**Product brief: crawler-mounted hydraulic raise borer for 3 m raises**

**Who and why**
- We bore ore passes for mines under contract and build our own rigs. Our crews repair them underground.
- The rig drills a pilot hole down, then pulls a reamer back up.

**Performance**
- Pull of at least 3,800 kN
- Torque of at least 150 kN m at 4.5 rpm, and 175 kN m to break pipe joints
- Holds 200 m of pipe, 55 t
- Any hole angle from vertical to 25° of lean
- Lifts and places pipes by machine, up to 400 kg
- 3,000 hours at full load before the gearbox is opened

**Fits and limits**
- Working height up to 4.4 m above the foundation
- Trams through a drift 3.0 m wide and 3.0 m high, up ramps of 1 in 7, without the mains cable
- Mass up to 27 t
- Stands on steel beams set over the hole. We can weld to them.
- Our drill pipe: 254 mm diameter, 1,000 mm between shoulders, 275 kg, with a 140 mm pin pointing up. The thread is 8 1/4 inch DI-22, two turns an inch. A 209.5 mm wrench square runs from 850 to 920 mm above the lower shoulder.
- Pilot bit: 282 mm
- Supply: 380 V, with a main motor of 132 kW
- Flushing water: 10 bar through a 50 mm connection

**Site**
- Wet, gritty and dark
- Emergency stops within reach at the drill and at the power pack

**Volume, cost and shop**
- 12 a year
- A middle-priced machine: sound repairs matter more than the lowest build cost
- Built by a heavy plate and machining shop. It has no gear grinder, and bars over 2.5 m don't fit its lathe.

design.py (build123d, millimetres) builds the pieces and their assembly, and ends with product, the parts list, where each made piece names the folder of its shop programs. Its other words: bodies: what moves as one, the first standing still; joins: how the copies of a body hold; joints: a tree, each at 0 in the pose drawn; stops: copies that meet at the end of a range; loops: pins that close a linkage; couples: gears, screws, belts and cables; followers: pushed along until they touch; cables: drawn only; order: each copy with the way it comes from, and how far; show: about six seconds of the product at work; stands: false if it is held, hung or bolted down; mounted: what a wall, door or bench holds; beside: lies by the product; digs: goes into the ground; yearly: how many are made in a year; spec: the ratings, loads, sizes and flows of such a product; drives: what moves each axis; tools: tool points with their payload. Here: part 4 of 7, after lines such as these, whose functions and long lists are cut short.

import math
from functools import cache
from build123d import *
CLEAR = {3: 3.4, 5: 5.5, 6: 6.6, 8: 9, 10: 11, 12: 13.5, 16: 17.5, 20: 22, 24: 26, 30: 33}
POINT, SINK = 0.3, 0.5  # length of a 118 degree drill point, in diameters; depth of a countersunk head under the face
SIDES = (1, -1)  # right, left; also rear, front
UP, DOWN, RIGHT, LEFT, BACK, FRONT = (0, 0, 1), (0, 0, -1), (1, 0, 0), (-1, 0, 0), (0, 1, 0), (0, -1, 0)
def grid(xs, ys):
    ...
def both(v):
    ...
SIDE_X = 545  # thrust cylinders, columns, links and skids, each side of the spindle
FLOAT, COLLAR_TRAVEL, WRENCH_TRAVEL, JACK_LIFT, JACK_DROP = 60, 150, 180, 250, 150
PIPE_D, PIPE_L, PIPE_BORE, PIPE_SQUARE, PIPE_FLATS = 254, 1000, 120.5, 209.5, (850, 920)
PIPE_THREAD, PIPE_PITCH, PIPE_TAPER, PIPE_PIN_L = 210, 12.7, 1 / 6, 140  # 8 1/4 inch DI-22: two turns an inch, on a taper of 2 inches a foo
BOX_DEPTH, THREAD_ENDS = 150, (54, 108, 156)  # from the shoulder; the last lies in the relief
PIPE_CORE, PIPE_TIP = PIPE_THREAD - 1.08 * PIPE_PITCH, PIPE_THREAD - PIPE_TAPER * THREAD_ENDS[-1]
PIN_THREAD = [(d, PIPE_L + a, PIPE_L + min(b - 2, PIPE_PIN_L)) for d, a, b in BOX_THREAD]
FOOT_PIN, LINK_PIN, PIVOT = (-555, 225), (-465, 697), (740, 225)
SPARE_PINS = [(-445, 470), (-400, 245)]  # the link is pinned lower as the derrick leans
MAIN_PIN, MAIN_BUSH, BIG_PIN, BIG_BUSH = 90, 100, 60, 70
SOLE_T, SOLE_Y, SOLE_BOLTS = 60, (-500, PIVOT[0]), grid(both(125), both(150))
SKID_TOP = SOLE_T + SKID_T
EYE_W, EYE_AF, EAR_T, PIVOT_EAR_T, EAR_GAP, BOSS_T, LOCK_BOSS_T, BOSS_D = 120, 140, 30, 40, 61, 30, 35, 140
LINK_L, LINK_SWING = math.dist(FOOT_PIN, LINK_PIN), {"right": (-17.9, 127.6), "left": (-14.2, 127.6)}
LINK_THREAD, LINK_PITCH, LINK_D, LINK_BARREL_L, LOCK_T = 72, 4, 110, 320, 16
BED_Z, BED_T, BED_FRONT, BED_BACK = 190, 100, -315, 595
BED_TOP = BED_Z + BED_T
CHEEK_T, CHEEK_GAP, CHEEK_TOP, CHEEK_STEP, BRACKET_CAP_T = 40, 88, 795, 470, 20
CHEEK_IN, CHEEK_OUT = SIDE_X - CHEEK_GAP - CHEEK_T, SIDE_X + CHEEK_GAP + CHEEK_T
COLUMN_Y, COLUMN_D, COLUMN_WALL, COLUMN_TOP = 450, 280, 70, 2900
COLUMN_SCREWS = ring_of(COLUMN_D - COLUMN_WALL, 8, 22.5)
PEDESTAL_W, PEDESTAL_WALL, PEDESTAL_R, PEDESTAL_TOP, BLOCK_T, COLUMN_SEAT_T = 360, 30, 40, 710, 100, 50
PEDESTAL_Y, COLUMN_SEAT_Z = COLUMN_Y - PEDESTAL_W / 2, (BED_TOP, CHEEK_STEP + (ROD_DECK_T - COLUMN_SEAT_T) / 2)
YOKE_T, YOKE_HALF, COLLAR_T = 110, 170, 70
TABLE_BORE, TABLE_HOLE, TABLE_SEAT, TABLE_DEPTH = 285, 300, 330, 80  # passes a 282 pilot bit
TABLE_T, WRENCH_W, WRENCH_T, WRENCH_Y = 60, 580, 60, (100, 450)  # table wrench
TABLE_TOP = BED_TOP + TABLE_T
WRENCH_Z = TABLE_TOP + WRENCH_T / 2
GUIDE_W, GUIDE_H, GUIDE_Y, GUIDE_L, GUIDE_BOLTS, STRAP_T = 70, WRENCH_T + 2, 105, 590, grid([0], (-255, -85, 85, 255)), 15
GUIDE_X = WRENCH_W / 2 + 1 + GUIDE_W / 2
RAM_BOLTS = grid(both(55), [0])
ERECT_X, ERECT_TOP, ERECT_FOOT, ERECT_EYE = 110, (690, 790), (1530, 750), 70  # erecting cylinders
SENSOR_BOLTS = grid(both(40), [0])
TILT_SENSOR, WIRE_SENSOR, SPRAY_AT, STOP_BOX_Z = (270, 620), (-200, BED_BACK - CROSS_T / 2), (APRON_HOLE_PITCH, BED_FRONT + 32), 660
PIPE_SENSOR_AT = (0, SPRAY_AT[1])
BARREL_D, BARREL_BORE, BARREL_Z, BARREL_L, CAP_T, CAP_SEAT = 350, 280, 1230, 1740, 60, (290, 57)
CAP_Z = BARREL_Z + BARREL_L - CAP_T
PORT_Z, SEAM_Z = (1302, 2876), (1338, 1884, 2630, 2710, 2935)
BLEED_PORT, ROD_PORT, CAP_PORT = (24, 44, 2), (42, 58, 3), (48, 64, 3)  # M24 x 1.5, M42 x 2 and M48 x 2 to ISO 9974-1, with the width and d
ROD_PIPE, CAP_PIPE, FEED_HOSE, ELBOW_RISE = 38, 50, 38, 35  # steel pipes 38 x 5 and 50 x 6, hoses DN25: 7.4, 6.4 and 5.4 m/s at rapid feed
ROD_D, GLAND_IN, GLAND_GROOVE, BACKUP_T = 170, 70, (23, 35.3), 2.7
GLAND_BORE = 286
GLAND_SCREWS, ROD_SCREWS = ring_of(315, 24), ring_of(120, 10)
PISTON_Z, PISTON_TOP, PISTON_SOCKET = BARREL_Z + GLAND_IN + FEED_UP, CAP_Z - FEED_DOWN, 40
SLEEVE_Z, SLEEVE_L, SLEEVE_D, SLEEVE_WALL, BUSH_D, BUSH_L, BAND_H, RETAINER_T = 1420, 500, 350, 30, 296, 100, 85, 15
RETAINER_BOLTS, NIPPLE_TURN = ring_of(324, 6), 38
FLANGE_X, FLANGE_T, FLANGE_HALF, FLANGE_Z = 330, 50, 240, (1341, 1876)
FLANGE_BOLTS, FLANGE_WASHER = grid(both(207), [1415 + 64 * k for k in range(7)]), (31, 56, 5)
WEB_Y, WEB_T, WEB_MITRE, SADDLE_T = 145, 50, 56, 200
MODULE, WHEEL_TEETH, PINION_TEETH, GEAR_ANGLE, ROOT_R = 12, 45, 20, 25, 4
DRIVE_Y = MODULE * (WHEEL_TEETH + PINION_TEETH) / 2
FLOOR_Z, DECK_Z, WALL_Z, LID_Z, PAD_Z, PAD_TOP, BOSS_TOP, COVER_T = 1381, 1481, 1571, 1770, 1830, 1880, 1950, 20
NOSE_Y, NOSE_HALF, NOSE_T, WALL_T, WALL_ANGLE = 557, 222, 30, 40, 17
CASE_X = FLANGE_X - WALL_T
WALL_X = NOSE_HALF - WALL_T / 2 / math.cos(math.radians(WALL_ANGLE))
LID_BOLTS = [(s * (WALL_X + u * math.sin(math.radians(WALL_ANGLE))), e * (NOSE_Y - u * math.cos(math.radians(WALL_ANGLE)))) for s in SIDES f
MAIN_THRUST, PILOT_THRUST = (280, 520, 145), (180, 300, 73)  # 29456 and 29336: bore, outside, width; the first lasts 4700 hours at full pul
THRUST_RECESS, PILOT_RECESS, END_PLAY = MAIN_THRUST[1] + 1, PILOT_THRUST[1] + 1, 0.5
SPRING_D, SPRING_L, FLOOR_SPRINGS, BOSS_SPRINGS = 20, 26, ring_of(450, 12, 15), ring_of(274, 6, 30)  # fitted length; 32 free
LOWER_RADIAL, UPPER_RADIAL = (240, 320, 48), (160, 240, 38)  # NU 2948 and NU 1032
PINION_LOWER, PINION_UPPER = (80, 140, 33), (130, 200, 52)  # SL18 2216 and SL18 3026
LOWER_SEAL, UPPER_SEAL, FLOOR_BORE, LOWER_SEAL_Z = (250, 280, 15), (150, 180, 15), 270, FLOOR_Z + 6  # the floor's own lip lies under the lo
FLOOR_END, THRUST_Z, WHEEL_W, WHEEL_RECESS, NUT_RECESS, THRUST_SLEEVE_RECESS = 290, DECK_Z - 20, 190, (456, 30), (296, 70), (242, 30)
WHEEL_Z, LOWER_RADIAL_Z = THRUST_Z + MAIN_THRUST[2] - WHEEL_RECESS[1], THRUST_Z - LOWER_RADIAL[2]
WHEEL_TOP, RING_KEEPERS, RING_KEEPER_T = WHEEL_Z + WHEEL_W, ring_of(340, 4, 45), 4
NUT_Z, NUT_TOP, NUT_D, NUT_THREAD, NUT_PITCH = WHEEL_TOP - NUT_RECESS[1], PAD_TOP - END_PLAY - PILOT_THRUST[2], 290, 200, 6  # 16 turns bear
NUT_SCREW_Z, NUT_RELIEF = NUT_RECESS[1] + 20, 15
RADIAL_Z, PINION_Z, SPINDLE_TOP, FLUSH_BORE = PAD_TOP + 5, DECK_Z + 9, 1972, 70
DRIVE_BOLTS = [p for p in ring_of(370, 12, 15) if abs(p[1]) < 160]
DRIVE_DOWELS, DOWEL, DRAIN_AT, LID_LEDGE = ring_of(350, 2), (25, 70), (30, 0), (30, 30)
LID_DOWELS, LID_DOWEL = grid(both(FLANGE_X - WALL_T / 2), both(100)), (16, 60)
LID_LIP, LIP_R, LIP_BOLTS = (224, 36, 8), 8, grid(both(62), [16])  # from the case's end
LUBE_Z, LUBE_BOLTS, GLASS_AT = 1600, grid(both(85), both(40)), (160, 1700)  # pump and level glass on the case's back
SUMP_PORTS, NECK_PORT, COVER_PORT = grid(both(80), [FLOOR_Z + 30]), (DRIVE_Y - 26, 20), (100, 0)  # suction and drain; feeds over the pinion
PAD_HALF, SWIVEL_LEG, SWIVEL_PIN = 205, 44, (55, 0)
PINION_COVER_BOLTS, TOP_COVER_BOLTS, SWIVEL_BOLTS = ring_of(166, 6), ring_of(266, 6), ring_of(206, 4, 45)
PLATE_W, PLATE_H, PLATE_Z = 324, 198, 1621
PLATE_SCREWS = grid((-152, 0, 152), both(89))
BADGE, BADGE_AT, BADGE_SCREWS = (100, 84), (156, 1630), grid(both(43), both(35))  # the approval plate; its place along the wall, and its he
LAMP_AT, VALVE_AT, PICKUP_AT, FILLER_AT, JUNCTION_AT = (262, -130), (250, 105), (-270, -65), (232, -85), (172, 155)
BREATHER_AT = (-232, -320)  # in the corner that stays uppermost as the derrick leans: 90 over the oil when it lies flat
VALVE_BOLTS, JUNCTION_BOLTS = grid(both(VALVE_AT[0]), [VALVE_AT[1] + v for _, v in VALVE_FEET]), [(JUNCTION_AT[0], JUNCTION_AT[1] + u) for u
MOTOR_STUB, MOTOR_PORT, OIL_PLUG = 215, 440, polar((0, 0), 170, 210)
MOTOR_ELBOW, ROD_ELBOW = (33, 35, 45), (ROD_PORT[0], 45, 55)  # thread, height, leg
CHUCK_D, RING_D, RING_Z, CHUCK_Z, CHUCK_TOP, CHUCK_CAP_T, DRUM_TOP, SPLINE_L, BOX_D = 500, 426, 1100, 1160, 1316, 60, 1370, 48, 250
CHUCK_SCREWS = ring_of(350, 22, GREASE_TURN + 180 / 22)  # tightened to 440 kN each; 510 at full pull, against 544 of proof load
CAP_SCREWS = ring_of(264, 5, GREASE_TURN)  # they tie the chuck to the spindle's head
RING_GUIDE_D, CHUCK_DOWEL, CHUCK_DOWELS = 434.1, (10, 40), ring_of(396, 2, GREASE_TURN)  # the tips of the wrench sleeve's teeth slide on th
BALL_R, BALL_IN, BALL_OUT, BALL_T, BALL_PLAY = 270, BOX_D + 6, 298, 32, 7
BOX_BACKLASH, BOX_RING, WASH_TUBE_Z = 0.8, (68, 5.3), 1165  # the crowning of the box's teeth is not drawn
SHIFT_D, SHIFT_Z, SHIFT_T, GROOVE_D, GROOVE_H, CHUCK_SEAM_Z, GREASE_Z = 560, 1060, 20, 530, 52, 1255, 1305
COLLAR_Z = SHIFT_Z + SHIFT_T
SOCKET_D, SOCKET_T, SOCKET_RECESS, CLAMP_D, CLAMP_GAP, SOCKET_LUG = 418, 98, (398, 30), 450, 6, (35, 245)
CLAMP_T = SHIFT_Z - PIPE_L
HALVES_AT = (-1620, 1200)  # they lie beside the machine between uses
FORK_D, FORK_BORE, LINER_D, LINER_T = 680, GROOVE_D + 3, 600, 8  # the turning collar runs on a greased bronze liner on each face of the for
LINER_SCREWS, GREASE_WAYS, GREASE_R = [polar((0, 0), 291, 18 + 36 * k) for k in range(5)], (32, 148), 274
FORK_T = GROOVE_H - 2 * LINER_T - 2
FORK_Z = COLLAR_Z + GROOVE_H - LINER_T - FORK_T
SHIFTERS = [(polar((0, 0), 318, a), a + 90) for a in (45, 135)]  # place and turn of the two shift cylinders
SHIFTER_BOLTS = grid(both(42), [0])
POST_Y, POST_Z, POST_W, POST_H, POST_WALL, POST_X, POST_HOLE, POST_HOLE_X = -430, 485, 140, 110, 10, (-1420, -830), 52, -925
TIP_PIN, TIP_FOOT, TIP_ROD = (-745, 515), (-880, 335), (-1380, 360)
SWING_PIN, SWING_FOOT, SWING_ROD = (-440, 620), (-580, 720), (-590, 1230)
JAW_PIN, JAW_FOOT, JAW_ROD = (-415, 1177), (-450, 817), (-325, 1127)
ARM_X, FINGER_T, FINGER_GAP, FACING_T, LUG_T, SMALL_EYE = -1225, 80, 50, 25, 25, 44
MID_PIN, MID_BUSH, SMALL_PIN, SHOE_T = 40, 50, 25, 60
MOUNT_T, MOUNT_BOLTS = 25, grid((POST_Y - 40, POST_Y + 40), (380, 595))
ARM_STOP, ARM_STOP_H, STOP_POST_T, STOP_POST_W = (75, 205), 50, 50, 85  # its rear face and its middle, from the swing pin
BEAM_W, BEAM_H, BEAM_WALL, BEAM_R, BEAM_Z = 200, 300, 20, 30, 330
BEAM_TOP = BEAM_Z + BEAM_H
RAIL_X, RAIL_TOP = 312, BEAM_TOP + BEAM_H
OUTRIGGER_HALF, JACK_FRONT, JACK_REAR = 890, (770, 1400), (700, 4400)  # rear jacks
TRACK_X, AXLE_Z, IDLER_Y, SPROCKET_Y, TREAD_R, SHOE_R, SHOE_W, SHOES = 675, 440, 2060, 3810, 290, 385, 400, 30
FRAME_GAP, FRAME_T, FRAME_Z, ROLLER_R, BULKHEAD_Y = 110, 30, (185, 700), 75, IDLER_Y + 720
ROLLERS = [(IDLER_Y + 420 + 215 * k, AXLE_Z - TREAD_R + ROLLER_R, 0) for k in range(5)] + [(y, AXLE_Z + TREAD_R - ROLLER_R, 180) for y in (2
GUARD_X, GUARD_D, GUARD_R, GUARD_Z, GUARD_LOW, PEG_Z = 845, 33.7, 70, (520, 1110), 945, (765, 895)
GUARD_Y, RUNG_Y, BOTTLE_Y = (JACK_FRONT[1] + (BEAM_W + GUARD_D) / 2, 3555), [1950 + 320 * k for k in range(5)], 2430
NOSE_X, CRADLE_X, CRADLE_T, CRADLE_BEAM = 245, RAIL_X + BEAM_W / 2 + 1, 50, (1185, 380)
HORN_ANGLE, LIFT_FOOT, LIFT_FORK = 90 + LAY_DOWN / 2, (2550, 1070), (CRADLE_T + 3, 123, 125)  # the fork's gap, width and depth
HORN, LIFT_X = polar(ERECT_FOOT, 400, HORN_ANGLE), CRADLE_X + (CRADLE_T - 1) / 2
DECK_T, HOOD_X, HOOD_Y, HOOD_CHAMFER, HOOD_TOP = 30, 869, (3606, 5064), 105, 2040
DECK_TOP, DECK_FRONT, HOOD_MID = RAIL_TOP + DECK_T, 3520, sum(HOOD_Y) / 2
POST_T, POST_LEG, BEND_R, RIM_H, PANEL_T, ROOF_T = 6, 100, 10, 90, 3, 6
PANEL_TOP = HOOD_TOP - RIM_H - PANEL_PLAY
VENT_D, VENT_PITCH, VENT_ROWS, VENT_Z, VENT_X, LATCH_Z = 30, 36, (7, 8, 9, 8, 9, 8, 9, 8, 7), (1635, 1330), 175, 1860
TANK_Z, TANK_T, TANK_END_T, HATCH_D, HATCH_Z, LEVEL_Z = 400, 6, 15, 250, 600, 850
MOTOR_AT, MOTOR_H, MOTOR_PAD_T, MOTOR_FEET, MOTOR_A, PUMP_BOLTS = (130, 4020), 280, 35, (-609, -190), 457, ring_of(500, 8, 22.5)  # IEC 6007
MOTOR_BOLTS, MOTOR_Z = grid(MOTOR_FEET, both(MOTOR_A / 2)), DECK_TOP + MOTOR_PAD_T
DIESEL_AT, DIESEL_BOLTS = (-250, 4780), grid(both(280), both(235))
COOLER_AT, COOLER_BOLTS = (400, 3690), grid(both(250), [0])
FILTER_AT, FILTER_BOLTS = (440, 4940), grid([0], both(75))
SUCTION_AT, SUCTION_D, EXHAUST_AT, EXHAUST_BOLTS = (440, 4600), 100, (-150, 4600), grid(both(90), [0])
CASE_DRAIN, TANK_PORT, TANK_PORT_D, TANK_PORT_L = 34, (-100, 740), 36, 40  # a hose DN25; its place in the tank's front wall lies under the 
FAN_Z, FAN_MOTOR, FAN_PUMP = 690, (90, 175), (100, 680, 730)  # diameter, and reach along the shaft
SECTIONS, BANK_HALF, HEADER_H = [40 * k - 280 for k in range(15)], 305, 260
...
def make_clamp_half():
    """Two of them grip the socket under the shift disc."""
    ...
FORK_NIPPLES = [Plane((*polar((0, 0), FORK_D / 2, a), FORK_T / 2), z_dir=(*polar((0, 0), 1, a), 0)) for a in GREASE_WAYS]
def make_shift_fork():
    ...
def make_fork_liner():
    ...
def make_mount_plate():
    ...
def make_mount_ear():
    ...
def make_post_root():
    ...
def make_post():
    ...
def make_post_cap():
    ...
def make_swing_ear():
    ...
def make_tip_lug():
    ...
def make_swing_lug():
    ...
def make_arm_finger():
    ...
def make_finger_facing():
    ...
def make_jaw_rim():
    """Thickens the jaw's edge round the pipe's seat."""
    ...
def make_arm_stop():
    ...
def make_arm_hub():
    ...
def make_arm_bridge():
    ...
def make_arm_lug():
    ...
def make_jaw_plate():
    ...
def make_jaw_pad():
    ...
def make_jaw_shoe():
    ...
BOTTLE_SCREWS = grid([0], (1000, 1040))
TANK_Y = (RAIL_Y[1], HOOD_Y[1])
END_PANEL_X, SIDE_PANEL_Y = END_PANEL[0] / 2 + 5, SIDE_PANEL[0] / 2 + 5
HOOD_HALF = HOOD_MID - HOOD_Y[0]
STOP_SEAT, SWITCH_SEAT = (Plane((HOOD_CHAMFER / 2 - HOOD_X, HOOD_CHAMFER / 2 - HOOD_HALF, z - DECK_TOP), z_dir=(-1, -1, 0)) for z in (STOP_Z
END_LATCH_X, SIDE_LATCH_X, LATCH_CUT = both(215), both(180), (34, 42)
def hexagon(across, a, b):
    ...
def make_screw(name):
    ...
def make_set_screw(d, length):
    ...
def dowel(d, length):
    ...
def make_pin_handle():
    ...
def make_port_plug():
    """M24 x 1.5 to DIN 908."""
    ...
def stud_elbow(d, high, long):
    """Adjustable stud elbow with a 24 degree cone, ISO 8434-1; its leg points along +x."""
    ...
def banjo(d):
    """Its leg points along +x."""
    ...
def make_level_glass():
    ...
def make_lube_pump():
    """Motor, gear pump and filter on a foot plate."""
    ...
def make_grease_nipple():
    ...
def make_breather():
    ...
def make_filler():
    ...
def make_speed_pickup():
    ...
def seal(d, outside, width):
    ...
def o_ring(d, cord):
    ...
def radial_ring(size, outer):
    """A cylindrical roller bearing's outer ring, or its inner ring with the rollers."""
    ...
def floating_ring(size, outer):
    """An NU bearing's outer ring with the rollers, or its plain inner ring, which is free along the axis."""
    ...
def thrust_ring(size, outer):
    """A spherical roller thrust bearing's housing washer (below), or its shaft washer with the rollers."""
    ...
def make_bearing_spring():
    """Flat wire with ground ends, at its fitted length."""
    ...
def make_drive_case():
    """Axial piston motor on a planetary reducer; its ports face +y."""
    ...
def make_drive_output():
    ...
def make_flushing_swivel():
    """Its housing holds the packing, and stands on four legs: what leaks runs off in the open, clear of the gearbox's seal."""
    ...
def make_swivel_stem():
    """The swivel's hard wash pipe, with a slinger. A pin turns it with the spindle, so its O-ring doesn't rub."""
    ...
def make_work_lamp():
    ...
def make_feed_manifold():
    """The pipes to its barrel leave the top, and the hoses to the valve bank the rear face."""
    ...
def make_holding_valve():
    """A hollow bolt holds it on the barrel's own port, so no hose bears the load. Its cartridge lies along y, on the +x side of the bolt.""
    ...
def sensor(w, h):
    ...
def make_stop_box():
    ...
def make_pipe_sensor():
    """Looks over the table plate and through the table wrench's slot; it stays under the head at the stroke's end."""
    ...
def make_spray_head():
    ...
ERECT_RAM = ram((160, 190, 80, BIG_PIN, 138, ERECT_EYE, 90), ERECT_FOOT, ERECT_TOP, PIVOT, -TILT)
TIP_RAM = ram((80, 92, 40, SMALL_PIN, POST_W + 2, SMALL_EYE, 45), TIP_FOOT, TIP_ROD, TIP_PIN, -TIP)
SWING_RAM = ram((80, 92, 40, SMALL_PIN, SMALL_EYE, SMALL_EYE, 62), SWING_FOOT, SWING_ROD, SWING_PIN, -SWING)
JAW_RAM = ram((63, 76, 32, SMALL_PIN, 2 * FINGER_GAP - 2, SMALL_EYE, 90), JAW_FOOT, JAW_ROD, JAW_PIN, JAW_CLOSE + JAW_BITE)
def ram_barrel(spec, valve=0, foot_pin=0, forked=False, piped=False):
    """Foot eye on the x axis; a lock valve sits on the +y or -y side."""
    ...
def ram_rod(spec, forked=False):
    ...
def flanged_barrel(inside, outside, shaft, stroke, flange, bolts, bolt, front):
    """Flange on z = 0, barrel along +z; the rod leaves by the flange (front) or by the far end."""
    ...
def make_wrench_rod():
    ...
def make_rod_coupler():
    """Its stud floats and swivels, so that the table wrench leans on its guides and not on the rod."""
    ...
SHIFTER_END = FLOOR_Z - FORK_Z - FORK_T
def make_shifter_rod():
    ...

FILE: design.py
def make_diesel():
    """Four-cylinder power unit on rubber feet, with radiator and travel pump."""
    with BuildPart() as part:
        for y in both(235):
            slab(both(-320), (y - 25, y + 25), (0, 18), 5)
            rod(60, 16, 160, at=grid(both(180), [y * 0.88]))
        slab(both(-300), both(-205), (140, 480), 30)
        slab(both(-270), both(-120), (480, 740), 30)
        slab((-560, -430), both(-205), (160, 860), 15)
        rod(380, -430, -300, Plane.YZ, [(0, 480)])
        rod(400, 300, 400, Plane.YZ, [(0, 320)])
        rod(210, 400, 600, Plane.YZ, [(0, 320)])
        rod(200, -200, 250, Plane.YZ, [(120, 790)])
        rod(110, 470, 760, at=[(EXHAUST_AT[0] - DIESEL_AT[0], EXHAUST_AT[1] - DIESEL_AT[1])])
        holes(CLEAR[12], DIESEL_BOLTS, 18)
    return part.part


def make_purifier():
    with BuildPart() as part:
        slab(both(-105), both(-60), (0, 6), 10)
        rod(90, 6, 170)
        rod(170, -170, 130, Plane.XZ, [(0, 220)])
        rod(120, 130, 200, Plane.XZ, [(0, 220)])
        bore(80, 0, 220)
        bore(110, -50, 200, Plane.XZ, [(0, 220)])
        holes(CLEAR[6], EXHAUST_BOLTS, 6)
    return part.part


def make_oil_cooler():
    with BuildPart() as part:
        slab(both(-275), both(-45), (0, 8))
        for x in both(210):
            slab((x - 10, x + 10), both(-40), (8, 230))
        slab(both(-220), both(-50), (230, 900), 8)
        rod(400, -50, 95, facing((0, 0, FAN_Z), BACK))
        rod(FAN_MOTOR[0], 0, FAN_MOTOR[1], facing((0, 0, FAN_Z), BACK))
        holes(CLEAR[12], COOLER_BOLTS, 8)
    return part.part


def make_return_filter():
    with BuildPart() as part:
        slab(both(-60), both(-92), (0, 8), 20)
        rod(98, -320, 0)
        rod(116, 8, 130)
        holes(CLEAR[12], FILTER_BOLTS, 8)
    return part.part


def make_valve_bank():
    """Load-sensing proportional sections with hand levers; a header on top parts the feed section's oil between the two barrels."""
    with BuildPart() as part:
        slab(both(-RAIL_X - 30), both(-120), (0, 8), 10)
        slab(both(-BANK_HALF), both(-60), (8, 130))
        rod(34, -115, 115, Plane.XZ, grid(SECTIONS, [60]))
        slab(both(-VALVE_AT[0] - 40), (-60, 10), (130, HEADER_H))
        rod(10, 130, 180, at=grid(SECTIONS, [45]))
        holes(CLEAR[12], BANK_BOLTS, 8)
    return part.part


def make_fuel_tank():
    with BuildPart() as part:
        slab(both(-RAIL_X + 20), both(-330), (0, 8), 10)
        slab(both(-205), both(-450), (-285, 60), 40)
        rod(90, 60, 110, at=[(0, -330)])
        holes(CLEAR[12], FUEL_BOLTS, 8)
    return part.part


def make_extinguisher():
    """2 kg of powder in its bracket; x, y as on the bottle plate."""
    with BuildPart() as part:
        slab(both(-15), (985, 1300), (0, 4))
        turned((0, 1060), (80, 1060), (90, 1068), (90, 1270), (70, 1305), (30, 1320), (30, 1360), (0, 1360), on=facing((0, 0, 47), BACK))
        slab(both(-8), (1345, 1375), (30, 120))
        holes(CLEAR[6], BOTTLE_SCREWS, 4)
    return part.part


def make_latch():
    """Flush paddle latch, set in from behind; its own bracket clamps the panel."""
    w, h = LATCH_CUT
    with BuildPart() as part:
        slab(both(-w), both(-h), (-22, 3), 3)
        slab(both(-w - 6), both(-h - 6), (-PANEL_T - 3, -PANEL_T), 6)
        slab(both(-10), (0, HOOD_TOP - RIM_H + 20 - LATCH_Z), (-PANEL_T - 8, -PANEL_T))
        slab(both(12 - w), (12 - h, 0), (-15, 3), 3, Mode.SUBTRACT)
    return part.part


def make_stop_button():
    """22 mm mushroom button; its own nut clamps it in the sheet."""
    with BuildPart() as part:
        turned((0, -45), (22.4, -45), (22.4, 0), (30, 0), (30, 14), (44, 18), (44, 26), (30, 32), (0, 32))
    return part.part

def make_switch_handle():
    """Turning handle that takes a padlock; its own nut clamps it in the sheet."""
    with BuildPart() as part:
        turned((0, -45), (22.4, -45), (22.4, 0), (66, 0), (66, 12), (56, 18), (0, 18))
        slab((-25, 55), both(-8), (18, 42), 6)
        bore(8, -8, 8, Plane.XZ, [(40, 30)])
    return part.part


def cable_gland(name):
    size, inside, _ = GLANDS[name]
    with BuildPart() as part:
        rod(size + 0.4, -14, 0)
        hexagon(size + 8, 0, 28)
        bore(inside, -14, 28)
    return part.part


def switchgear(name):
    w, h, d = GEAR[name][1]
    with BuildPart() as part:
        slab(both(-w / 2), both(-h / 2), (0, d), 4)
        slab(both(-10), both(-h / 2 - 16), (0, 5))
        holes(CLEAR[5], grid([0], both(h / 2 + 9)), 5)
    return part.part


def make_door_gasket():
    with BuildPart() as part:
        slab(both(-CABINET_W / 2), (-4, CABINET_H + 4), (0, GASKET_T), 5)
        slab(both(CABINET_LIP - CABINET_W / 2), (10, CABINET_H - 10), (0, GASKET_T), 5, Mode.SUBTRACT)
        holes(CLEAR[5], DOOR_SCREWS, GASKET_T)
    return part.part


def grommet(pipe):
    with BuildPart() as part:
        turned(*[(pipe + d, z) for d, z in ((0, -20), (9, -20), (11, -17), (11, 0), (30, 0), (30, 4), (0, 4))])
    return part.part


def make_tank_fitting():
    """Its own nut clamps it on a seal in the tank's wall."""
    with BuildPart() as part:
        rod(TANK_PORT_D + 0.4, -TANK_T, TANK_PORT_L)
        hexagon(TANK_PORT_D + 10, 0, 12)
        bore(24, -TANK_T, TANK_PORT_L)
    return part.part


def make_spacer():
    with BuildPart() as part:
        rod(3, -6, 0)
        hexagon(5.5, 0, SPACER_H)
        bore(3, SPACER_H - 6, SPACER_H)
    return part.part


def make_drill_pipe():
    """Box below, pin above."""
    with BuildPart() as part:
        turned((PIPE_THREAD, 0), (PIPE_D, 0), (PIPE_D, PIPE_L), (0, PIPE_L), (0, BOX_DEPTH + 40), (PIPE_BORE, BOX_DEPTH + 40), (PIPE_TIP, THREAD_ENDS[-1]))
        for d, _, end in PIN_THREAD:
            rod(d, PIPE_L, end)
        bore(PIPE_BORE, 0, PIPE_L + PIPE_PIN_L)
        flats(PIPE_SQUARE, *PIPE_FLATS)
    return part.part


# ======== Places ========
def at(x=0, y=0, z=0, turn=0):
    return Pos(x, y, z) * Rot(0, 0, turn)


def aim(point, way, x_dir=None):
    """Local z along a way: a screw's head, a pin's shank."""
    return facing(point, way, x_dir).location


def side(x, y=0, z=0):
    """A plate drawn in side view (y, z), from x toward +x."""
    return aim((x, y, z), RIGHT)


def across(y, x=0, z=0):
    """A plate drawn in front view (x, z), from y toward -y."""
    return aim((x, y, z), FRONT)


def pair(gap, t, middle=0):
    """Where two plates start that stand a gap either side of a middle."""
    return [middle + gap, middle - gap - t]


def on(frames, places, z=0):
    return [frame * Pos(x, y, z) for frame in frames for x, y in places]


def out(s):
    return (s, 0, 0)


def back(way):
    return tuple(-v for v in way)


def between(foot, head, pin_axis):
    return aim(foot, Vector(head) - Vector(foot), pin_axis)


FLIP, HAND = Rot(180, 0, 0), ("right", "left")
AXES = [at(s * SIDE_X) for s in SIDES]
COLUMNS = [at(s * SIDE_X, COLUMN_Y) for s in SIDES]
LINKS = [between((s * SIDE_X, *FOOT_PIN), (s * SIDE_X, *LINK_PIN), RIGHT) for s in SIDES]
LOCK_Z = (LINK_L - LINK_BARREL_L) / 2 - LOCK_T
SLEEVES = [at(s * SIDE_X, COLUMN_Y, SLEEVE_Z, s * NIPPLE_TURN - 90) for s in SIDES]
SLEEVE_ENDS = [sleeve * end for sleeve in SLEEVES for end in (Pos(0, 0, SLEEVE_L), FLIP)]
DRIVE_UNITS = [at(0, DRIVE_Y, PAD_TOP, 180), at(0, -DRIVE_Y, PAD_TOP)]
ROD_ELBOWS = [aim((s * SIDE_X, BARREL_D / 2 - ROD_PORT[2], PORT_Z[0]), BACK, Vector(out(-s)).rotate(Axis.Y, s * ELBOW_RISE)) for s in SIDES]
ELBOWS = [unit * aim((x, MOTOR_STUB, MOTOR_PORT), BACK, DOWN) for unit in DRIVE_UNITS for x in both(55)]
HOLDERS = [aim((s * SIDE_X, BARREL_D / 2 - CAP_PORT[2], PORT_Z[1]), BACK, DOWN) for s in SIDES]
FLANGE_SEATS = [aim((s * (FLANGE_X + FLANGE_T), y, z), out(s)) for s in SIDES for y, z in FLANGE_BOLTS]
PINIONS = [at(*p) for p in DRIVES]
PINION_SHAFTS = [at(*p, 0, -s * 90 / PINION_TEETH) for p, s in zip(DRIVES, SIDES)]  # a quarter of a pitch round, into the wheel's gaps
CASE_BACK, SWIVEL = at(turn=180) * across(-NOSE_Y), at(z=BOSS_TOP + COVER_T)
CASE_ENDS, RIGHT_WALLS = ([at(turn=a) * place for a in (0, 180)] for place in (at(0, -NOSE_Y, LID_Z), at(WALL_X, -NOSE_Y, (WALL_Z + LID_Z) / 2, 90 - WALL_ANGLE)))
APPROVAL_SEAT = RIGHT_WALLS[0] * BADGE_SEAT.location
LUBE_SEAT = CASE_BACK * Pos(0, LUBE_Z, NOSE_T)
LUBE_FEEDS = [*(aim((PAD_HALF, y, PAD_Z + NECK_PORT[1]), RIGHT, UP) for y in both(NECK_PORT[0])), SWIVEL * at(*COVER_PORT, 0, 90)]
SUMP_SUCTION, SUMP_DRAIN = (aim((x, FLOOR_END, z), BACK) for x, z in SUMP_PORTS)
SHIFT_RAMS = [at(*p, FLOOR_Z, turn) * FLIP for p, turn in SHIFTERS]
SOCKETS = [at(0, 0, PIPE_L, turn) for turn in (0, 180)]
LINERS = [at(z=FORK_Z + FORK_T), at(z=FORK_Z, turn=180) * FLIP]
WRENCH_RAM, GUIDES = aim((0, BED_BACK, WRENCH_Z), BACK), [at(s * GUIDE_X, GUIDE_Y, TABLE_TOP, 90 - s * 90) for s in SIDES]
TILT_SEAT, WIRE_SEAT = aim((TILT_SENSOR[0], BED_BACK, TILT_SENSOR[1]), BACK), at(*WIRE_SENSOR, PEDESTAL_TOP)
SPRAY_SEAT, PIPE_SEAT, JUNCTION_SEAT = at(*SPRAY_AT, BED_TOP), at(*PIPE_SENSOR_AT, BED_TOP), at(*JUNCTION_AT, PAD_TOP, 90)
STOP_BOXES = [aim((s * (SIDE_X + PEDESTAL_W / 2), COLUMN_Y, STOP_BOX_Z), out(s)) for s in SIDES]
ERECT_RAMS = [between((s * ERECT_X, *ERECT_FOOT), (s * ERECT_X, *ERECT_TOP), RIGHT) for s in SIDES]
LIFT_RAMS = [between((s * LIFT_X, *LIFT_FOOT), (s * LIFT_X, *HORN), RIGHT) for s in SIDES]
LOCK_BOSSES = [aim((s * (CHEEK_IN - LOCK_BOSS_T), *p), out(s), FRONT) for s in SIDES for p in (LINK_PIN, *SPARE_PINS)]
# Pins that are drawn by hand: the face that the head lies on, and the way that the locking screw points out
HAND_SEATS = {"Link pin": (LOCK_BOSSES[::3], FRONT),
              "Pivot pin": ([aim((s * (SIDE_X + EAR_GAP + PIVOT_EAR_T), *PIVOT), out(-s), BACK) for s in SIDES], BACK)}
LOCK_SEATS = [seat * aim((MAIN_PIN / 2 - PIN_GROOVE[2] + PIN_STOP[1], 0, PIN_GROOVE[0]), RIGHT) for seats_of, _ in HAND_SEATS.values() for seat in seats_of]
in_post, in_arm = lambda p, y=POST_Y: (p[0], y, p[1]), lambda p, x=ARM_X: (x, *p)
TIP_PLACE, SWING_PLACE, JAW_PLACE = between(in_post(TIP_FOOT), in_post(TIP_ROD), BACK), between(in_arm(SWING_FOOT), in_arm(SWING_ROD), RIGHT), between(in_arm(JAW_FOOT), in_arm(JAW_ROD), RIGHT)
LUG_GAP = SMALL_EYE / 2 + 1
JACKS = [at(s * x, y, BEAM_TOP, 90 - s * 90) for x, y in (JACK_FRONT, JACK_REAR) for s in SIDES]
BEAM_MID = BEAM_Z + BEAM_H / 2
FINAL_DRIVES = [aim((s * (TRACK_X - FRAME_GAP), SPROCKET_Y, AXLE_Z), out(s)) for s in SIDES]
IDLERS = [side(s * TRACK_X, IDLER_Y, AXLE_Z) for s in SIDES]
ROLLER_PLACES = [side(x, y, z) * Rot(0, 0, turn) for x in both(TRACK_X) for y, z, turn in ROLLERS]
HOOD = [at(0, HOOD_MID, 0, turn) for turn in (0, 180)]
END_FACES, SIDE_FACES = [h * across(-HOOD_HALF) for h in HOOD], [h * side(HOOD_X) for h in HOOD]
END_PANELS, SIDE_PANELS = on(END_FACES, grid(both(END_PANEL_X), [PANEL_TOP])), on(SIDE_FACES, grid(both(SIDE_PANEL_Y), [PANEL_TOP]))
LATCHES = on(END_PANELS, grid(END_LATCH_X, [LATCH_Z - PANEL_TOP]), PANEL_T) + on(SIDE_PANELS, grid(SIDE_LATCH_X, [LATCH_Z - PANEL_TOP]), PANEL_T)
HOOD_BUTTONS, HOOD_SWITCHES = ([h * at(z=DECK_TOP) * seat.location for h in HOOD] for seat in (STOP_SEAT, SWITCH_SEAT))
BOTTLE = aim((GUARD_X - GUARD_D / 2, BOTTLE_Y, 0), LEFT, FRONT)
PUMP = side(*MOTOR_AT, MOTOR_Z + MOTOR_H)
CABINET = at(*CABINET_AT, DECK_TOP + 6, 90)
BACK_WALL, DOOR = CABINET * across(-CABINET_T), CABINET * across(-CABINET_D - GASKET_SHUT)
GLAND_SEATS = {name: [CABINET * aim((-CABINET_W / 2, *p), LEFT) for p in places] for name, (_, _, places) in GLANDS.items()}
PURIFIER = at(*EXHAUST_AT, HOOD_TOP + ROOF_T)


def pinned(name, body, middle, way):
    """A pin centred on a point, with the way that its shank points."""
    return dict(name=name, body=body, way=way, d=PINS[name][0], grip=PINS[name][1], head=aim(Vector(middle) - Vector(way) * (PINS[name][1] / 2), way))


PINNED = [
    *[pinned("Foot pin", "carrier", (s * SIDE_X, *FOOT_PIN), out(-s)) for s in SIDES],
    *[pinned("Cradle pin", "derrick", (s * (NOSE_X + CRADLE_T / 2), *PIVOT), out(-s)) for s in SIDES],
    *[pinned("Lift pin", f"{hand} lift cylinder {end}", (s * LIFT_X, *p), out(-s)) for s, hand in zip(SIDES, HAND) for end, p in (("barrel", LIFT_FOOT), ("rod", HORN))],
    pinned("Erect top pin", "derrick", (0, *ERECT_TOP), LEFT), pinned("Erect foot pin", "carrier", (0, *ERECT_FOOT), LEFT),
    pinned("Tip pin", "derrick", in_post(TIP_PIN), BACK), pinned("Tip foot pin", "derrick", in_post(TIP_FOOT), BACK), pinned("Swing pin", "post", in_arm(SWING_PIN), LEFT),
    pinned("Cylinder pin", "post", in_post(TIP_ROD), BACK), pinned("Cylinder pin", "post", in_arm(SWING_FOOT), LEFT), pinned("Cylinder pin", "arm", in_arm(SWING_ROD), LEFT),
    pinned("Cylinder pin", "jaw", in_arm(JAW_ROD), LEFT), pinned("Arm pin", "arm", in_arm(JAW_PIN), LEFT), pinned("Jaw foot pin", "arm", in_arm(JAW_FOOT), LEFT)]


def pin_places(name):
    return [p["head"] for p in PINNED if p["name"] == name]


def keeper_places(d, bolt=False):
    return [p["head"] * Pos(0, 0, p["grip"] + 0.5 + bolt * KEEPERS[d][1]) for p in PINNED if p["d"] == d]


def copies(piece, places):
    return [piece.located(place) for place in places]


def screws(name, places):
    return copies(make_screw(name), places)


if __name__ == "__main__":
    assembly = Compound(children=[
        *copies(make_sole_plate(), on(AXES, grid([0], SOLE_Y))),  # Sole plate
        *copies(make_skid_plate(), on(AXES, [(0, 0)], SOLE_T)),  # Skid plate
        *copies(make_skid_rib(), [side(s * SIDE_X - 20, 0, SKID_TOP) for s in SIDES]),  # Skid rib
        *copies(make_skid_ear(), [side(x, *FOOT_PIN) for s in SIDES for x in pair(EAR_GAP, EAR_T, s * SIDE_X)]),  # Skid ear
        *copies(make_pivot_ear(), [side(x, *PIVOT) for s in SIDES for x in pair(EAR_GAP, PIVOT_EAR_T, s * SIDE_X)]),  # Pivot ear
        *copies(make_ear_boss(), [side(x, *FOOT_PIN) for s in SIDES for x in pair(EAR_GAP + EAR_T, BOSS_T, s * SIDE_X)] + [side(x, *ERECT_FOOT) for x in pair(RAIL_X - BEAM_W / 2 - BOSS_T, BOSS_T)]),  # Ear boss
        *screws("Skid bolt", on(AXES, [p for y in SOLE_Y for p in shifted(SOLE_BOLTS, y=y)], SKID_TOP)),  # Skid bolt
        *copies(make_eye_bush(), [side(s * SIDE_X - EYE_W / 2, *PIVOT) for s in SIDES]),  # Eye bush
        *copies(make_link_stud(), LINKS),  # Lower stud
        *copies(make_link_stud(), [link * Pos(0, 0, LINK_L) * FLIP for link in LINKS]),  # Upper stud
        *copies(make_lock_ring(), on(LINKS, [(0, 0)], LOCK_Z)),  # Lower lock ring
        *copies(make_lock_ring(), on(LINKS, [(0, 0)], LOCK_Z + LOCK_T + LINK_BARREL_L)),  # Upper lock ring
        *copies(make_link_barrel(), on(LINKS, [(0, 0)], LOCK_Z + LOCK_T)),  # Link barrel
        *copies(make_link_pin(), HAND_SEATS["Link pin"][0]),  # Link pin
        *copies(make_pivot_pin(), HAND_SEATS["Pivot pin"][0]),  # Pivot pin
        *copies(make_set_screw(*PIN_STOP), LOCK_SEATS),  # Stop screw
        *copies(make_pin_handle(), [seat * Pos(0, 0, -KEEPERS[MAIN_PIN][1]) * FLIP for seats_of, _ in HAND_SEATS.values() for seat in seats_of]),  # Pin handle

        at(z=BED_Z) * make_bed(),  # Bed-1
        at(z=BED_TOP - TABLE_DEPTH) * make_table_bush(),  # Table bush-1
        at(z=BED_TOP) * make_table_plate(),  # Table plate-1
        *copies(make_inner_cheek(), map(side, pair(CHEEK_IN, CHEEK_T))),  # Inner cheek
        *copies(make_outer_cheek(), map(side, pair(CHEEK_OUT - CHEEK_T, CHEEK_T))),  # Outer cheek
        *copies(make_cheek_boss(), [side(x, *p) for s in SIDES for x in pair(CHEEK_GAP - 25, 25, s * SIDE_X) for p in (LINK_PIN, *SPARE_PINS)]),  # Cheek boss
        *copies(make_lock_boss(), LOCK_BOSSES),  # Lock boss
        *copies(make_bracket_cap(), on(AXES, [(0, 0)], CHEEK_TOP - BRACKET_CAP_T)),  # Bracket cap
        side(-CHEEK_IN - CHEEK_T - STOP_POST_T) * make_stop_post(),  # Stop post-1
        across(BED_FRONT) * make_apron(),  # Apron-1
        *copies(make_rod_deck(), on(AXES, [(0, 0)], CHEEK_STEP)),  # Rod deck
        *copies(make_deck_rib(), [side(x) for s in SIDES for x in pair(CHEEK_GAP, CHEEK_T, s * SIDE_X)]),  # Deck rib
        *copies(make_column_seat(), [column * at(z=z) for column in COLUMNS for z in COLUMN_SEAT_Z]),  # Column seat
        *copies(make_pedestal(), [at(s * SIDE_X, COLUMN_Y, BED_TOP, 90 - s * 90) for s in SIDES]),  # Pedestal
        *copies(make_pedestal_block(), on(COLUMNS, [(0, 0)], PEDESTAL_TOP)),  # Pedestal block
        across(BED_BACK) * make_cross_plate(),  # Cross plate-1
        *copies(make_pivot_lug(), [side(s * SIDE_X - EYE_W / 2) for s in SIDES]),  # Pivot lug
        *copies(make_cradle_lug(), [side(x) for s in SIDES for x in pair(CRADLE_T / 2 + 1, EAR_T, s * (NOSE_X + CRADLE_T / 2))]),  # Cradle lug
        *copies(make_erect_lug(), [side(x) for s in SIDES for x in pair(ERECT_EYE / 2 + 1, EAR_T, s * ERECT_X)]),  # Erect lug
        *copies(make_column(), on(COLUMNS, [(0, 0)], BED_TOP)),  # Column
        *screws("Base screw", on([c * Pos(0, 0, BED_Z) * FLIP for c in COLUMNS], COLUMN_SCREWS) + on([a * Pos(0, 0, BED_Z) * FLIP for a in AXES], ROD_SCREWS)),  # Base screw
        *copies(make_yoke_collar(), on(COLUMNS, [(0, 0)], COLUMN_TOP - COLLAR_T)),  # Yoke collar
        at(z=COLUMN_TOP) * make_yoke(),  # Yoke-1
        *screws("Yoke screw", on(COLUMNS, COLUMN_SCREWS, COLUMN_TOP + YOKE_T)),  # Yoke screw
        at(z=TABLE_TOP) * make_table_wrench(),  # Table wrench-1
        *copies(make_wrench_guide(), GUIDES),  # Wrench guide
        *copies(make_guide_strap(), on(GUIDES, [(0, 0)], GUIDE_H)),  # Guide strap
        *screws("Guide bolt", on(GUIDES, GUIDE_BOLTS, GUIDE_H + STRAP_T)),  # Guide bolt
        WRENCH_RAM * flanged_barrel(50, 64, 32, WRENCH_TRAVEL, (140, 70), RAM_BOLTS, 12, True),  # Wrench cylinder-1
        WRENCH_RAM * make_wrench_rod(),  # Wrench rod-1
        aim((0, WRENCH_Y[1], WRENCH_Z), BACK) * make_rod_coupler(),  # Rod coupler-1
        *screws("Ram bolt", on([WRENCH_RAM], RAM_BOLTS, 15)),  # Ram bolt
        TILT_SEAT * sensor(60, 35),  # Inclinometer-1
        WIRE_SEAT * sensor(70, 115),  # Draw wire sensor-1
        SPRAY_SEAT * make_spray_head(),  # Spray head-1
        PIPE_SEAT * make_pipe_sensor(),  # Pipe sensor-1
        *copies(make_stop_box(), STOP_BOXES),  # Stop box
        *screws("Sensor screw", on([TILT_SEAT, WIRE_SEAT, SPRAY_SEAT, JUNCTION_SEAT, *STOP_BOXES, PIPE_SEAT], SENSOR_BOLTS, 5)),  # Sensor screw

        *copies(make_thrust_rod(), on(AXES, [(0, 0)], BED_TOP)),  # Thrust rod
        *copies(make_piston(), on(AXES, [(0, 0)], PISTON_Z)),  # Piston
        *copies(seal(255, BARREL_BORE + 4, 20), on(AXES, [(0, 0)], PISTON_Z + 50)),  # Piston seal
        *copies(o_ring(167.8, 5.3), on(AXES, [(0, 0)], PISTON_Z + 20.5)),  # Piston ring
        *screws("Piston screw", on(AXES, ROD_SCREWS, PISTON_TOP - 22)),  # Piston screw
        *copies(make_barrel(), on(AXES, [(0, 0)], BARREL_Z)),  # Barrel

        *copies(make_barrel_cap(), on(AXES, [(0, 0)], CAP_Z)),  # Barrel cap
        *copies(make_gland(), on(AXES, [(0, 0)], BARREL_Z)),  # Gland
        *copies(seal(ROD_D - 2.5, 190, 16), on(AXES, [(0, 0)], BARREL_Z + 34)),  # Rod seal
        *copies(seal(ROD_D - 1.5, 182, 10), on(AXES, [(0, 0)], BARREL_Z - CAP_T + 6)),  # Rod wiper
        *copies(o_ring(GLAND_BORE - 11.7, 7), on(AXES, [(0, 0)], BARREL_Z + (sum(GLAND_GROOVE) + BACKUP_T) / 2)),  # Gland ring
        *copies(seal(GLAND_BORE - 11.7, GLAND_BORE, BACKUP_T), on(AXES, [(0, 0)], BARREL_Z + GLAND_GROOVE[0])),  # Back-up ring
        *copies(make_gland_flange(), on(AXES, [(0, 0)], BARREL_Z - CAP_T)),  # Gland flange
        *screws("Gland screw", on([a * Pos(0, 0, BARREL_Z - CAP_T) * FLIP for a in AXES], GLAND_SCREWS)),  # Gland screw
        *copies(make_port_plug(), [a * aim((0, 2 - BARREL_D / 2, z), FRONT) for a in AXES for z in PORT_Z]),  # Port plug
        *copies(stud_elbow(*MOTOR_ELBOW), ELBOWS),  # Stud elbow
        *copies(stud_elbow(*ROD_ELBOW), ROD_ELBOWS),  # Barrel elbow
        *copies(make_holding_valve(), HOLDERS),  # Holding valve
        *copies(make_barrel_flange(), [aim((s * FLANGE_X, 0, 0), out(s), (0, s, 0)) for s in SIDES]),  # Barrel flange
        *copies(make_barrel_web(), [aim((s * (FLANGE_X + FLANGE_T), e * WEB_Y, sum(FLANGE_Z) / 2), (0, 0, s * e), out(s)) for s in SIDES for e in SIDES]),  # Barrel web
        *copies(make_saddle(), [aim((s * SIDE_X, 0, SLEEVE_Z + (SLEEVE_L - s * SADDLE_T) / 2), (0, 0, s), out(s)) for s in SIDES]),  # Saddle
        *copies(make_sleeve(), SLEEVES),  # Sleeve
        *copies(make_sleeve_band(), on(SLEEVE_ENDS, [(0, 0)], -BAND_H)),  # Sleeve band
        *copies(make_guide_bush(), on(SLEEVE_ENDS, [(0, 0)], -BUSH_L)),  # Guide bush
        *copies(seal(COLUMN_D - 1.5, COLUMN_D + 12, 8), SLEEVE_ENDS),  # Column wiper
        *copies(make_bush_retainer(), SLEEVE_ENDS),  # Bush retainer
        *screws("Retainer bolt", on(SLEEVE_ENDS, RETAINER_BOLTS, RETAINER_T)),  # Retainer bolt
        *copies(make_grease_nipple(), [*[end * aim((SLEEVE_D / 2 + 11, 0, -BAND_H / 2), RIGHT) for end in SLEEVE_ENDS], GREASE_PORT.location, *[at(z=FORK_Z) * seat.location for seat in FORK_NIPPLES]]),  # Grease nipple
        *copies(seal(*FLANGE_WASHER), FLANGE_SEATS),  # Flange washer
        *screws("Flange bolt", on(FLANGE_SEATS, [(0, 0)], FLANGE_WASHER[2])),  # Flange bolt

        at(z=FLOOR_Z) * make_case_floor(),  # Case floor-1
        at(z=DECK_Z) * make_case_deck(),  # Case deck-1
        *copies(make_case_gusset(), [at(turn=a) * side(x) for a in (0, 180) for x in pair(220, NOSE_T)]),  # Case gusset
        *copies(make_case_side(), [aim((s * CASE_X, 0, 0), out(s), (0, s, 0)) for s in SIDES]),  # Case side
        *copies(make_right_wall(), RIGHT_WALLS),  # Right wall
        *copies(make_left_wall(), [at(turn=a) * at(-WALL_X, -NOSE_Y, (WALL_Z + LID_Z) / 2, 90 + WALL_ANGLE) for a in (0, 180)]),  # Left wall
        across(-NOSE_Y) * make_case_front(),  # Case front-1
        CASE_BACK * make_case_back(),  # Case back-1
        across(-NOSE_Y - NOSE_T, 0, PLATE_Z) * make_data_plate(),  # Data plate-1
        APPROVAL_SEAT * make_approval_plate(),  # Approval plate-1
        *screws("Plate screw", on([across(-NOSE_Y - NOSE_T, 0, PLATE_Z)], PLATE_SCREWS, 2) + on([APPROVAL_SEAT], BADGE_SCREWS, 2)),  # Plate screw
        *copies(make_lid_ledge(), on(CASE_ENDS, [(0, 0)], -LID_LEDGE[1])),  # Lid ledge
        *copies(make_lid_lip(), CASE_ENDS),  # Lid lip
        *screws("Lip bolt", on(CASE_ENDS, LIP_BOLTS, LID_LIP[2])),  # Lip bolt
        at(z=LID_Z) * make_case_lid(),  # Case lid-1
        *copies(dowel(*LID_DOWEL), on([at()], LID_DOWELS, LID_Z - LID_DOWEL[1] / 2)),  # Lid dowel
        at(z=PAD_Z) * make_drive_pad(),  # Drive pad-1
        at(z=PAD_TOP) * make_bearing_boss(),  # Bearing boss-1
        *screws("Lid bolt", on([at()], LID_BOLTS, PAD_Z)),  # Lid bolt
        at(z=BOSS_TOP) * make_top_cover(),  # Top cover-1
        *screws("Top cover screw", on([at()], TOP_COVER_BOLTS, BOSS_TOP + COVER_T)),  # Top cover screw
        at(z=BOSS_TOP - 5) * seal(UPPER_SEAL[0] - 1, *UPPER_SEAL[1:]),  # Upper seal-1
        at(z=LOWER_SEAL_Z) * seal(LOWER_SEAL[0] - 1, *LOWER_SEAL[1:]),  # Lower seal-1
        SWIVEL * make_flushing_swivel(),  # Flushing swivel-1
        SWIVEL * make_swivel_stem(),  # Swivel stem-1
        *screws("Swivel screw", on([SWIVEL], SWIVEL_BOLTS, SWIVEL_LEG)),  # Swivel screw
        *copies(make_pinion_cover(), on(PINIONS, [(0, 0)], DECK_Z)),  # Pinion cover
        *copies(o_ring(135.7, 2.65), on(PINIONS, [(0, 0)], DECK_Z + 4.3)),  # Cover ring
        *screws("Pinion cover bolt", on([p * Pos(0, 0, DECK_Z - 15) * FLIP for p in PINIONS], PINION_COVER_BOLTS)),  # Pinion cover bolt
        *copies(make_pinion(), on(PINION_SHAFTS, [(0, 0)], PINION_Z)),  # Pinion
        *copies(radial_ring(PINION_LOWER, True), on(PINIONS, [(0, 0)], PINION_Z)),  # Pinion foot outer
        *copies(radial_ring(PINION_LOWER, False), on(PINIONS, [(0, 0)], PINION_Z)),  # Pinion foot inner
        *copies(radial_ring(PINION_UPPER, True), on(PINIONS, [(0, 0)], PAD_Z - PINION_UPPER[2])),  # Pinion neck outer
        *copies(radial_ring(PINION_UPPER, False), on(PINIONS, [(0, 0)], PAD_Z - PINION_UPPER[2])),  # Pinion neck inner
        *copies(dowel(*DOWEL), on(PINIONS, DRIVE_DOWELS, PAD_Z)),  # Drive dowel
        *copies(make_drive_case(), DRIVE_UNITS),  # Drive case
        *copies(make_drive_output(), on(PINION_SHAFTS, [(0, 0)], PAD_TOP)),  # Drive output
        *screws("Drive bolt", on(DRIVE_UNITS, DRIVE_BOLTS, 25)),  # Drive bolt
        at(z=SPINDLE_Z) * make_spindle(),  # Spindle-1
        at(z=WHEEL_Z) * make_bull_wheel(),  # Bull wheel-1
        at(z=THRUST_Z) * make_thrust_sleeve(),  # Thrust sleeve-1
        at(z=NUT_Z) * make_spindle_nut(),  # Spindle nut-1
        aim((NUT_D / 2, 0, NUT_Z + NUT_SCREW_Z), RIGHT) * make_set_screw(12, 45),  # Nut screw-1
        at(z=THRUST_Z) * thrust_ring(MAIN_THRUST, True),  # Main thrust outer-1
        at(z=THRUST_Z) * thrust_ring(MAIN_THRUST, False),  # Main thrust inner-1
        at(z=PAD_TOP - END_PLAY) * FLIP * thrust_ring(PILOT_THRUST, True),  # Pilot thrust outer-1
        at(z=PAD_TOP - END_PLAY) * FLIP * thrust_ring(PILOT_THRUST, False),  # Pilot thrust inner-1
        at(z=LOWER_RADIAL_Z) * floating_ring(LOWER_RADIAL, True),  # Lower radial outer-1
        at(z=LOWER_RADIAL_Z) * floating_ring(LOWER_RADIAL, False),  # Lower radial inner-1
        at(z=RADIAL_Z) * floating_ring(UPPER_RADIAL, True),  # Upper radial outer-1
        at(z=RADIAL_Z) * floating_ring(UPPER_RADIAL, False),  # Upper radial inner-1
        *copies(make_bearing_spring(), on([at()], FLOOR_SPRINGS, THRUST_Z - SPRING_L) + on([at()], BOSS_SPRINGS, PAD_TOP - END_PLAY)),  # Bearing spring
        *copies(make_ring_keeper(), on([at()], RING_KEEPERS, THRUST_Z)),  # Ring keeper
        *screws("Ring keeper screw", on([at()], RING_KEEPERS, THRUST_Z + RING_KEEPER_T)),  # Ring keeper screw
        *copies(make_work_lamp(), [at(x, LAMP_AT[1], PAD_Z) for x in both(LAMP_AT[0])]),  # Work lamp
        *screws("Lamp screw", [at(x, LAMP_AT[1], PAD_Z + 5) for x in both(LAMP_AT[0])]),  # Lamp screw
        *copies(make_feed_manifold(), [at(x, VALVE_AT[1], PAD_Z) for x in both(VALVE_AT[0])]),  # Feed manifold
        *screws("Valve screw", on([at()], VALVE_BOLTS, PAD_Z + 12)),  # Valve screw
        JUNCTION_SEAT * sensor(60, 50),  # Junction box-1
        at(*PICKUP_AT, PAD_Z) * make_speed_pickup(),  # Speed pickup-1
        at(*BREATHER_AT, PAD_Z) * make_breather(),  # Breather-1
        at(*FILLER_AT, PAD_Z) * make_filler(),  # Filler-1
        LUBE_SEAT * make_lube_pump(),  # Lube pump-1
        *screws("Lube screw", on([LUBE_SEAT], LUBE_BOLTS, 6)),  # Lube screw
        *copies(banjo(12), LUBE_FEEDS),  # Lube fitting
        SUMP_SUCTION * banjo(16),  # Sump fitting-1
        *copies(make_level_glass(), [CASE_BACK * Pos(*GLASS_AT, NOSE_T), *[aim((s * HOOD_X, TANK_Y[1] - 100, LEVEL_Z), out(s)) for s in SIDES]]),  # Level glass

        at(z=CHUCK_TOP) * make_chuck_cap(),  # Chuck cap-1
        at(z=CHUCK_Z) * make_chuck_body(),  # Chuck body-1
        at(z=RING_Z) * make_chuck_ring(),  # Chuck ring-1
        *copies(dowel(*CHUCK_DOWEL), on([at()], CHUCK_DOWELS, CHUCK_Z - CHUCK_DOWEL[1] / 2)),  # Chuck dowel
        at(z=CHUCK_Z - BALL_T) * make_ball_ring(),  # Ball ring-1
        *screws("Chuck screw", [at(*p, RING_Z) * FLIP for p in CHUCK_SCREWS]),  # Chuck screw
        *screws("Cap screw", [at(*p, SPINDLE_Z + SINK) * FLIP for p in CAP_SCREWS]),  # Cap screw
        at(z=PIPE_L) * make_floating_box(),  # Floating box-1
        at(z=WASH_TUBE_Z) * make_wash_tube(),  # Wash tube-1
        at(z=BOX_RING_Z) * o_ring(*BOX_RING),  # Box ring-1
        at(z=BOSS_TOP + COVER_T - 50) * o_ring(64.4, 3.5),  # Wash ring-1
        at(z=COLLAR_Z) * make_wrench_sleeve(),  # Wrench sleeve-1
        at(z=SHIFT_Z) * make_shift_disc(),  # Shift disc-1
        at(z=SHIFT_Z + SHIFT_T) * make_shift_band(),  # Shift band-1
        at(z=SHIFT_Z + SHIFT_T + GROOVE_H) * make_shift_rim(),  # Shift rim-1
        at(z=PIPE_L) * make_socket(),  # Socket-1
        *copies(make_clamp_half(), SOCKETS),  # Clamp half
        *screws("Socket bolt", [s * side(SOCKET_LUG[0], -SOCKET_LUG[1], CLAMP_T / 2) for s in SOCKETS]),  # Socket bolt
        at(z=FORK_Z) * make_shift_fork(),  # Shift fork-1
        *copies(make_fork_liner(), LINERS),  # Fork liner
        *screws("Liner screw", on(LINERS, LINER_SCREWS, LINER_T)),  # Liner screw
        *copies(flanged_barrel(36, 48, 24, COLLAR_TRAVEL, (104, 50), SHIFTER_BOLTS, 10, False), SHIFT_RAMS),  # Shift cylinder
        *copies(make_shifter_rod(), SHIFT_RAMS),  # Shift rod
        *screws("Shifter screw", on(SHIFT_RAMS, SHIFTER_BOLTS, 15)),  # Shifter screw
        *screws("Fork bolt", on(SHIFT_RAMS, [(0, 0)], SHIFTER_END + FORK_T)),  # Fork bolt
        at() * make_drill_pipe(),  # Drill pipe-1
        *copies(make_wrench_half(), [at(*HALVES_AT, 0, turn) * Pos(0, 10) for turn in (0, 180)]),  # Wrench half

        side(-CHEEK_OUT - MOUNT_T) * make_mount_plate(),  # Mount plate-1
        *copies(make_mount_ear(), [across(y + LUG_T) for y in pair(POST_W / 2 + 2, LUG_T, POST_Y)]),  # Mount ear
        *screws("Mount bolt", [aim((-CHEEK_OUT - MOUNT_T, *p), LEFT) for p in MOUNT_BOLTS]),  # Mount bolt
        across(POST_Y + POST_W / 2) * make_post_root(),  # Post root-1
        aim(in_post(TIP_PIN, POST_Y + POST_W / 2), FRONT) * make_post_bush(),  # Post bush-1
        side(POST_X[0], POST_Y, POST_Z) * make_post(),  # Post-1
        side(POST_X[0] - 10, POST_Y, POST_Z) * make_post_cap(),  # Post cap-1
        *copies(make_swing_ear(), map(side, pair(FINGER_GAP + FINGER_T + 2, EAR_T, ARM_X))),  # Swing ear
        *copies(make_tip_lug(), [across(y + LUG_T) for y in pair(LUG_GAP, LUG_T, POST_Y)]),  # Tip lug
        *copies(make_swing_lug(), map(side, pair(LUG_GAP, LUG_T, ARM_X))),  # Swing lug
        *copies(make_arm_finger(), map(side, pair(FINGER_GAP, FINGER_T, ARM_X))),  # Arm finger
        *copies(make_finger_bush(), [side(x, *SWING_PIN) for x in pair(FINGER_GAP, FINGER_T, ARM_X)]),  # Finger bush
        *copies(make_finger_facing(), map(side, pair(FINGER_GAP + FINGER_T, FACING_T, ARM_X))),  # Finger facing
        *copies(make_jaw_rim(), map(side, pair(FINGER_GAP + FINGER_T + FACING_T, 15, ARM_X))),  # Jaw rim
        side(ARM_X - FINGER_GAP, *SWING_PIN) * make_arm_hub(),  # Arm hub-1
        across(SWING_PIN[0] + ARM_STOP[0], ARM_X + FINGER_GAP + FINGER_T, SWING_PIN[1] + ARM_STOP[1]) * make_arm_stop(),  # Arm stop-1
        side(ARM_X - FINGER_GAP) * make_arm_bridge(),  # Arm bridge-1
        *copies(make_arm_lug(), map(side, pair(LUG_GAP, LUG_T, ARM_X))),  # Arm lug
        *copies(make_jaw_plate(), map(side, pair(LUG_GAP, LUG_T, ARM_X))),  # Jaw plate
        side(ARM_X - LUG_GAP) * make_jaw_pad(),  # Jaw pad-1
        *copies(make_jaw_shoe(), map(side, pair(LUG_GAP + LUG_T, SHOE_T, ARM_X))),  # Jaw shoe
        TIP_PLACE * ram_barrel(TIP_RAM, 1),  # Tip cylinder-1
        TIP_PLACE * ram_rod(TIP_RAM),  # Tip rod-1
        SWING_PLACE * ram_barrel(SWING_RAM, -1, piped=True),  # Swing cylinder-1
        SWING_PLACE * ram_rod(SWING_RAM),  # Swing rod-1
        JAW_PLACE * ram_barrel(JAW_RAM),  # Jaw cylinder-1
        JAW_PLACE * ram_rod(JAW_RAM),  # Jaw rod-1
        *copies(ram_barrel(ERECT_RAM, 1, MAIN_PIN), ERECT_RAMS),  # Erect cylinder
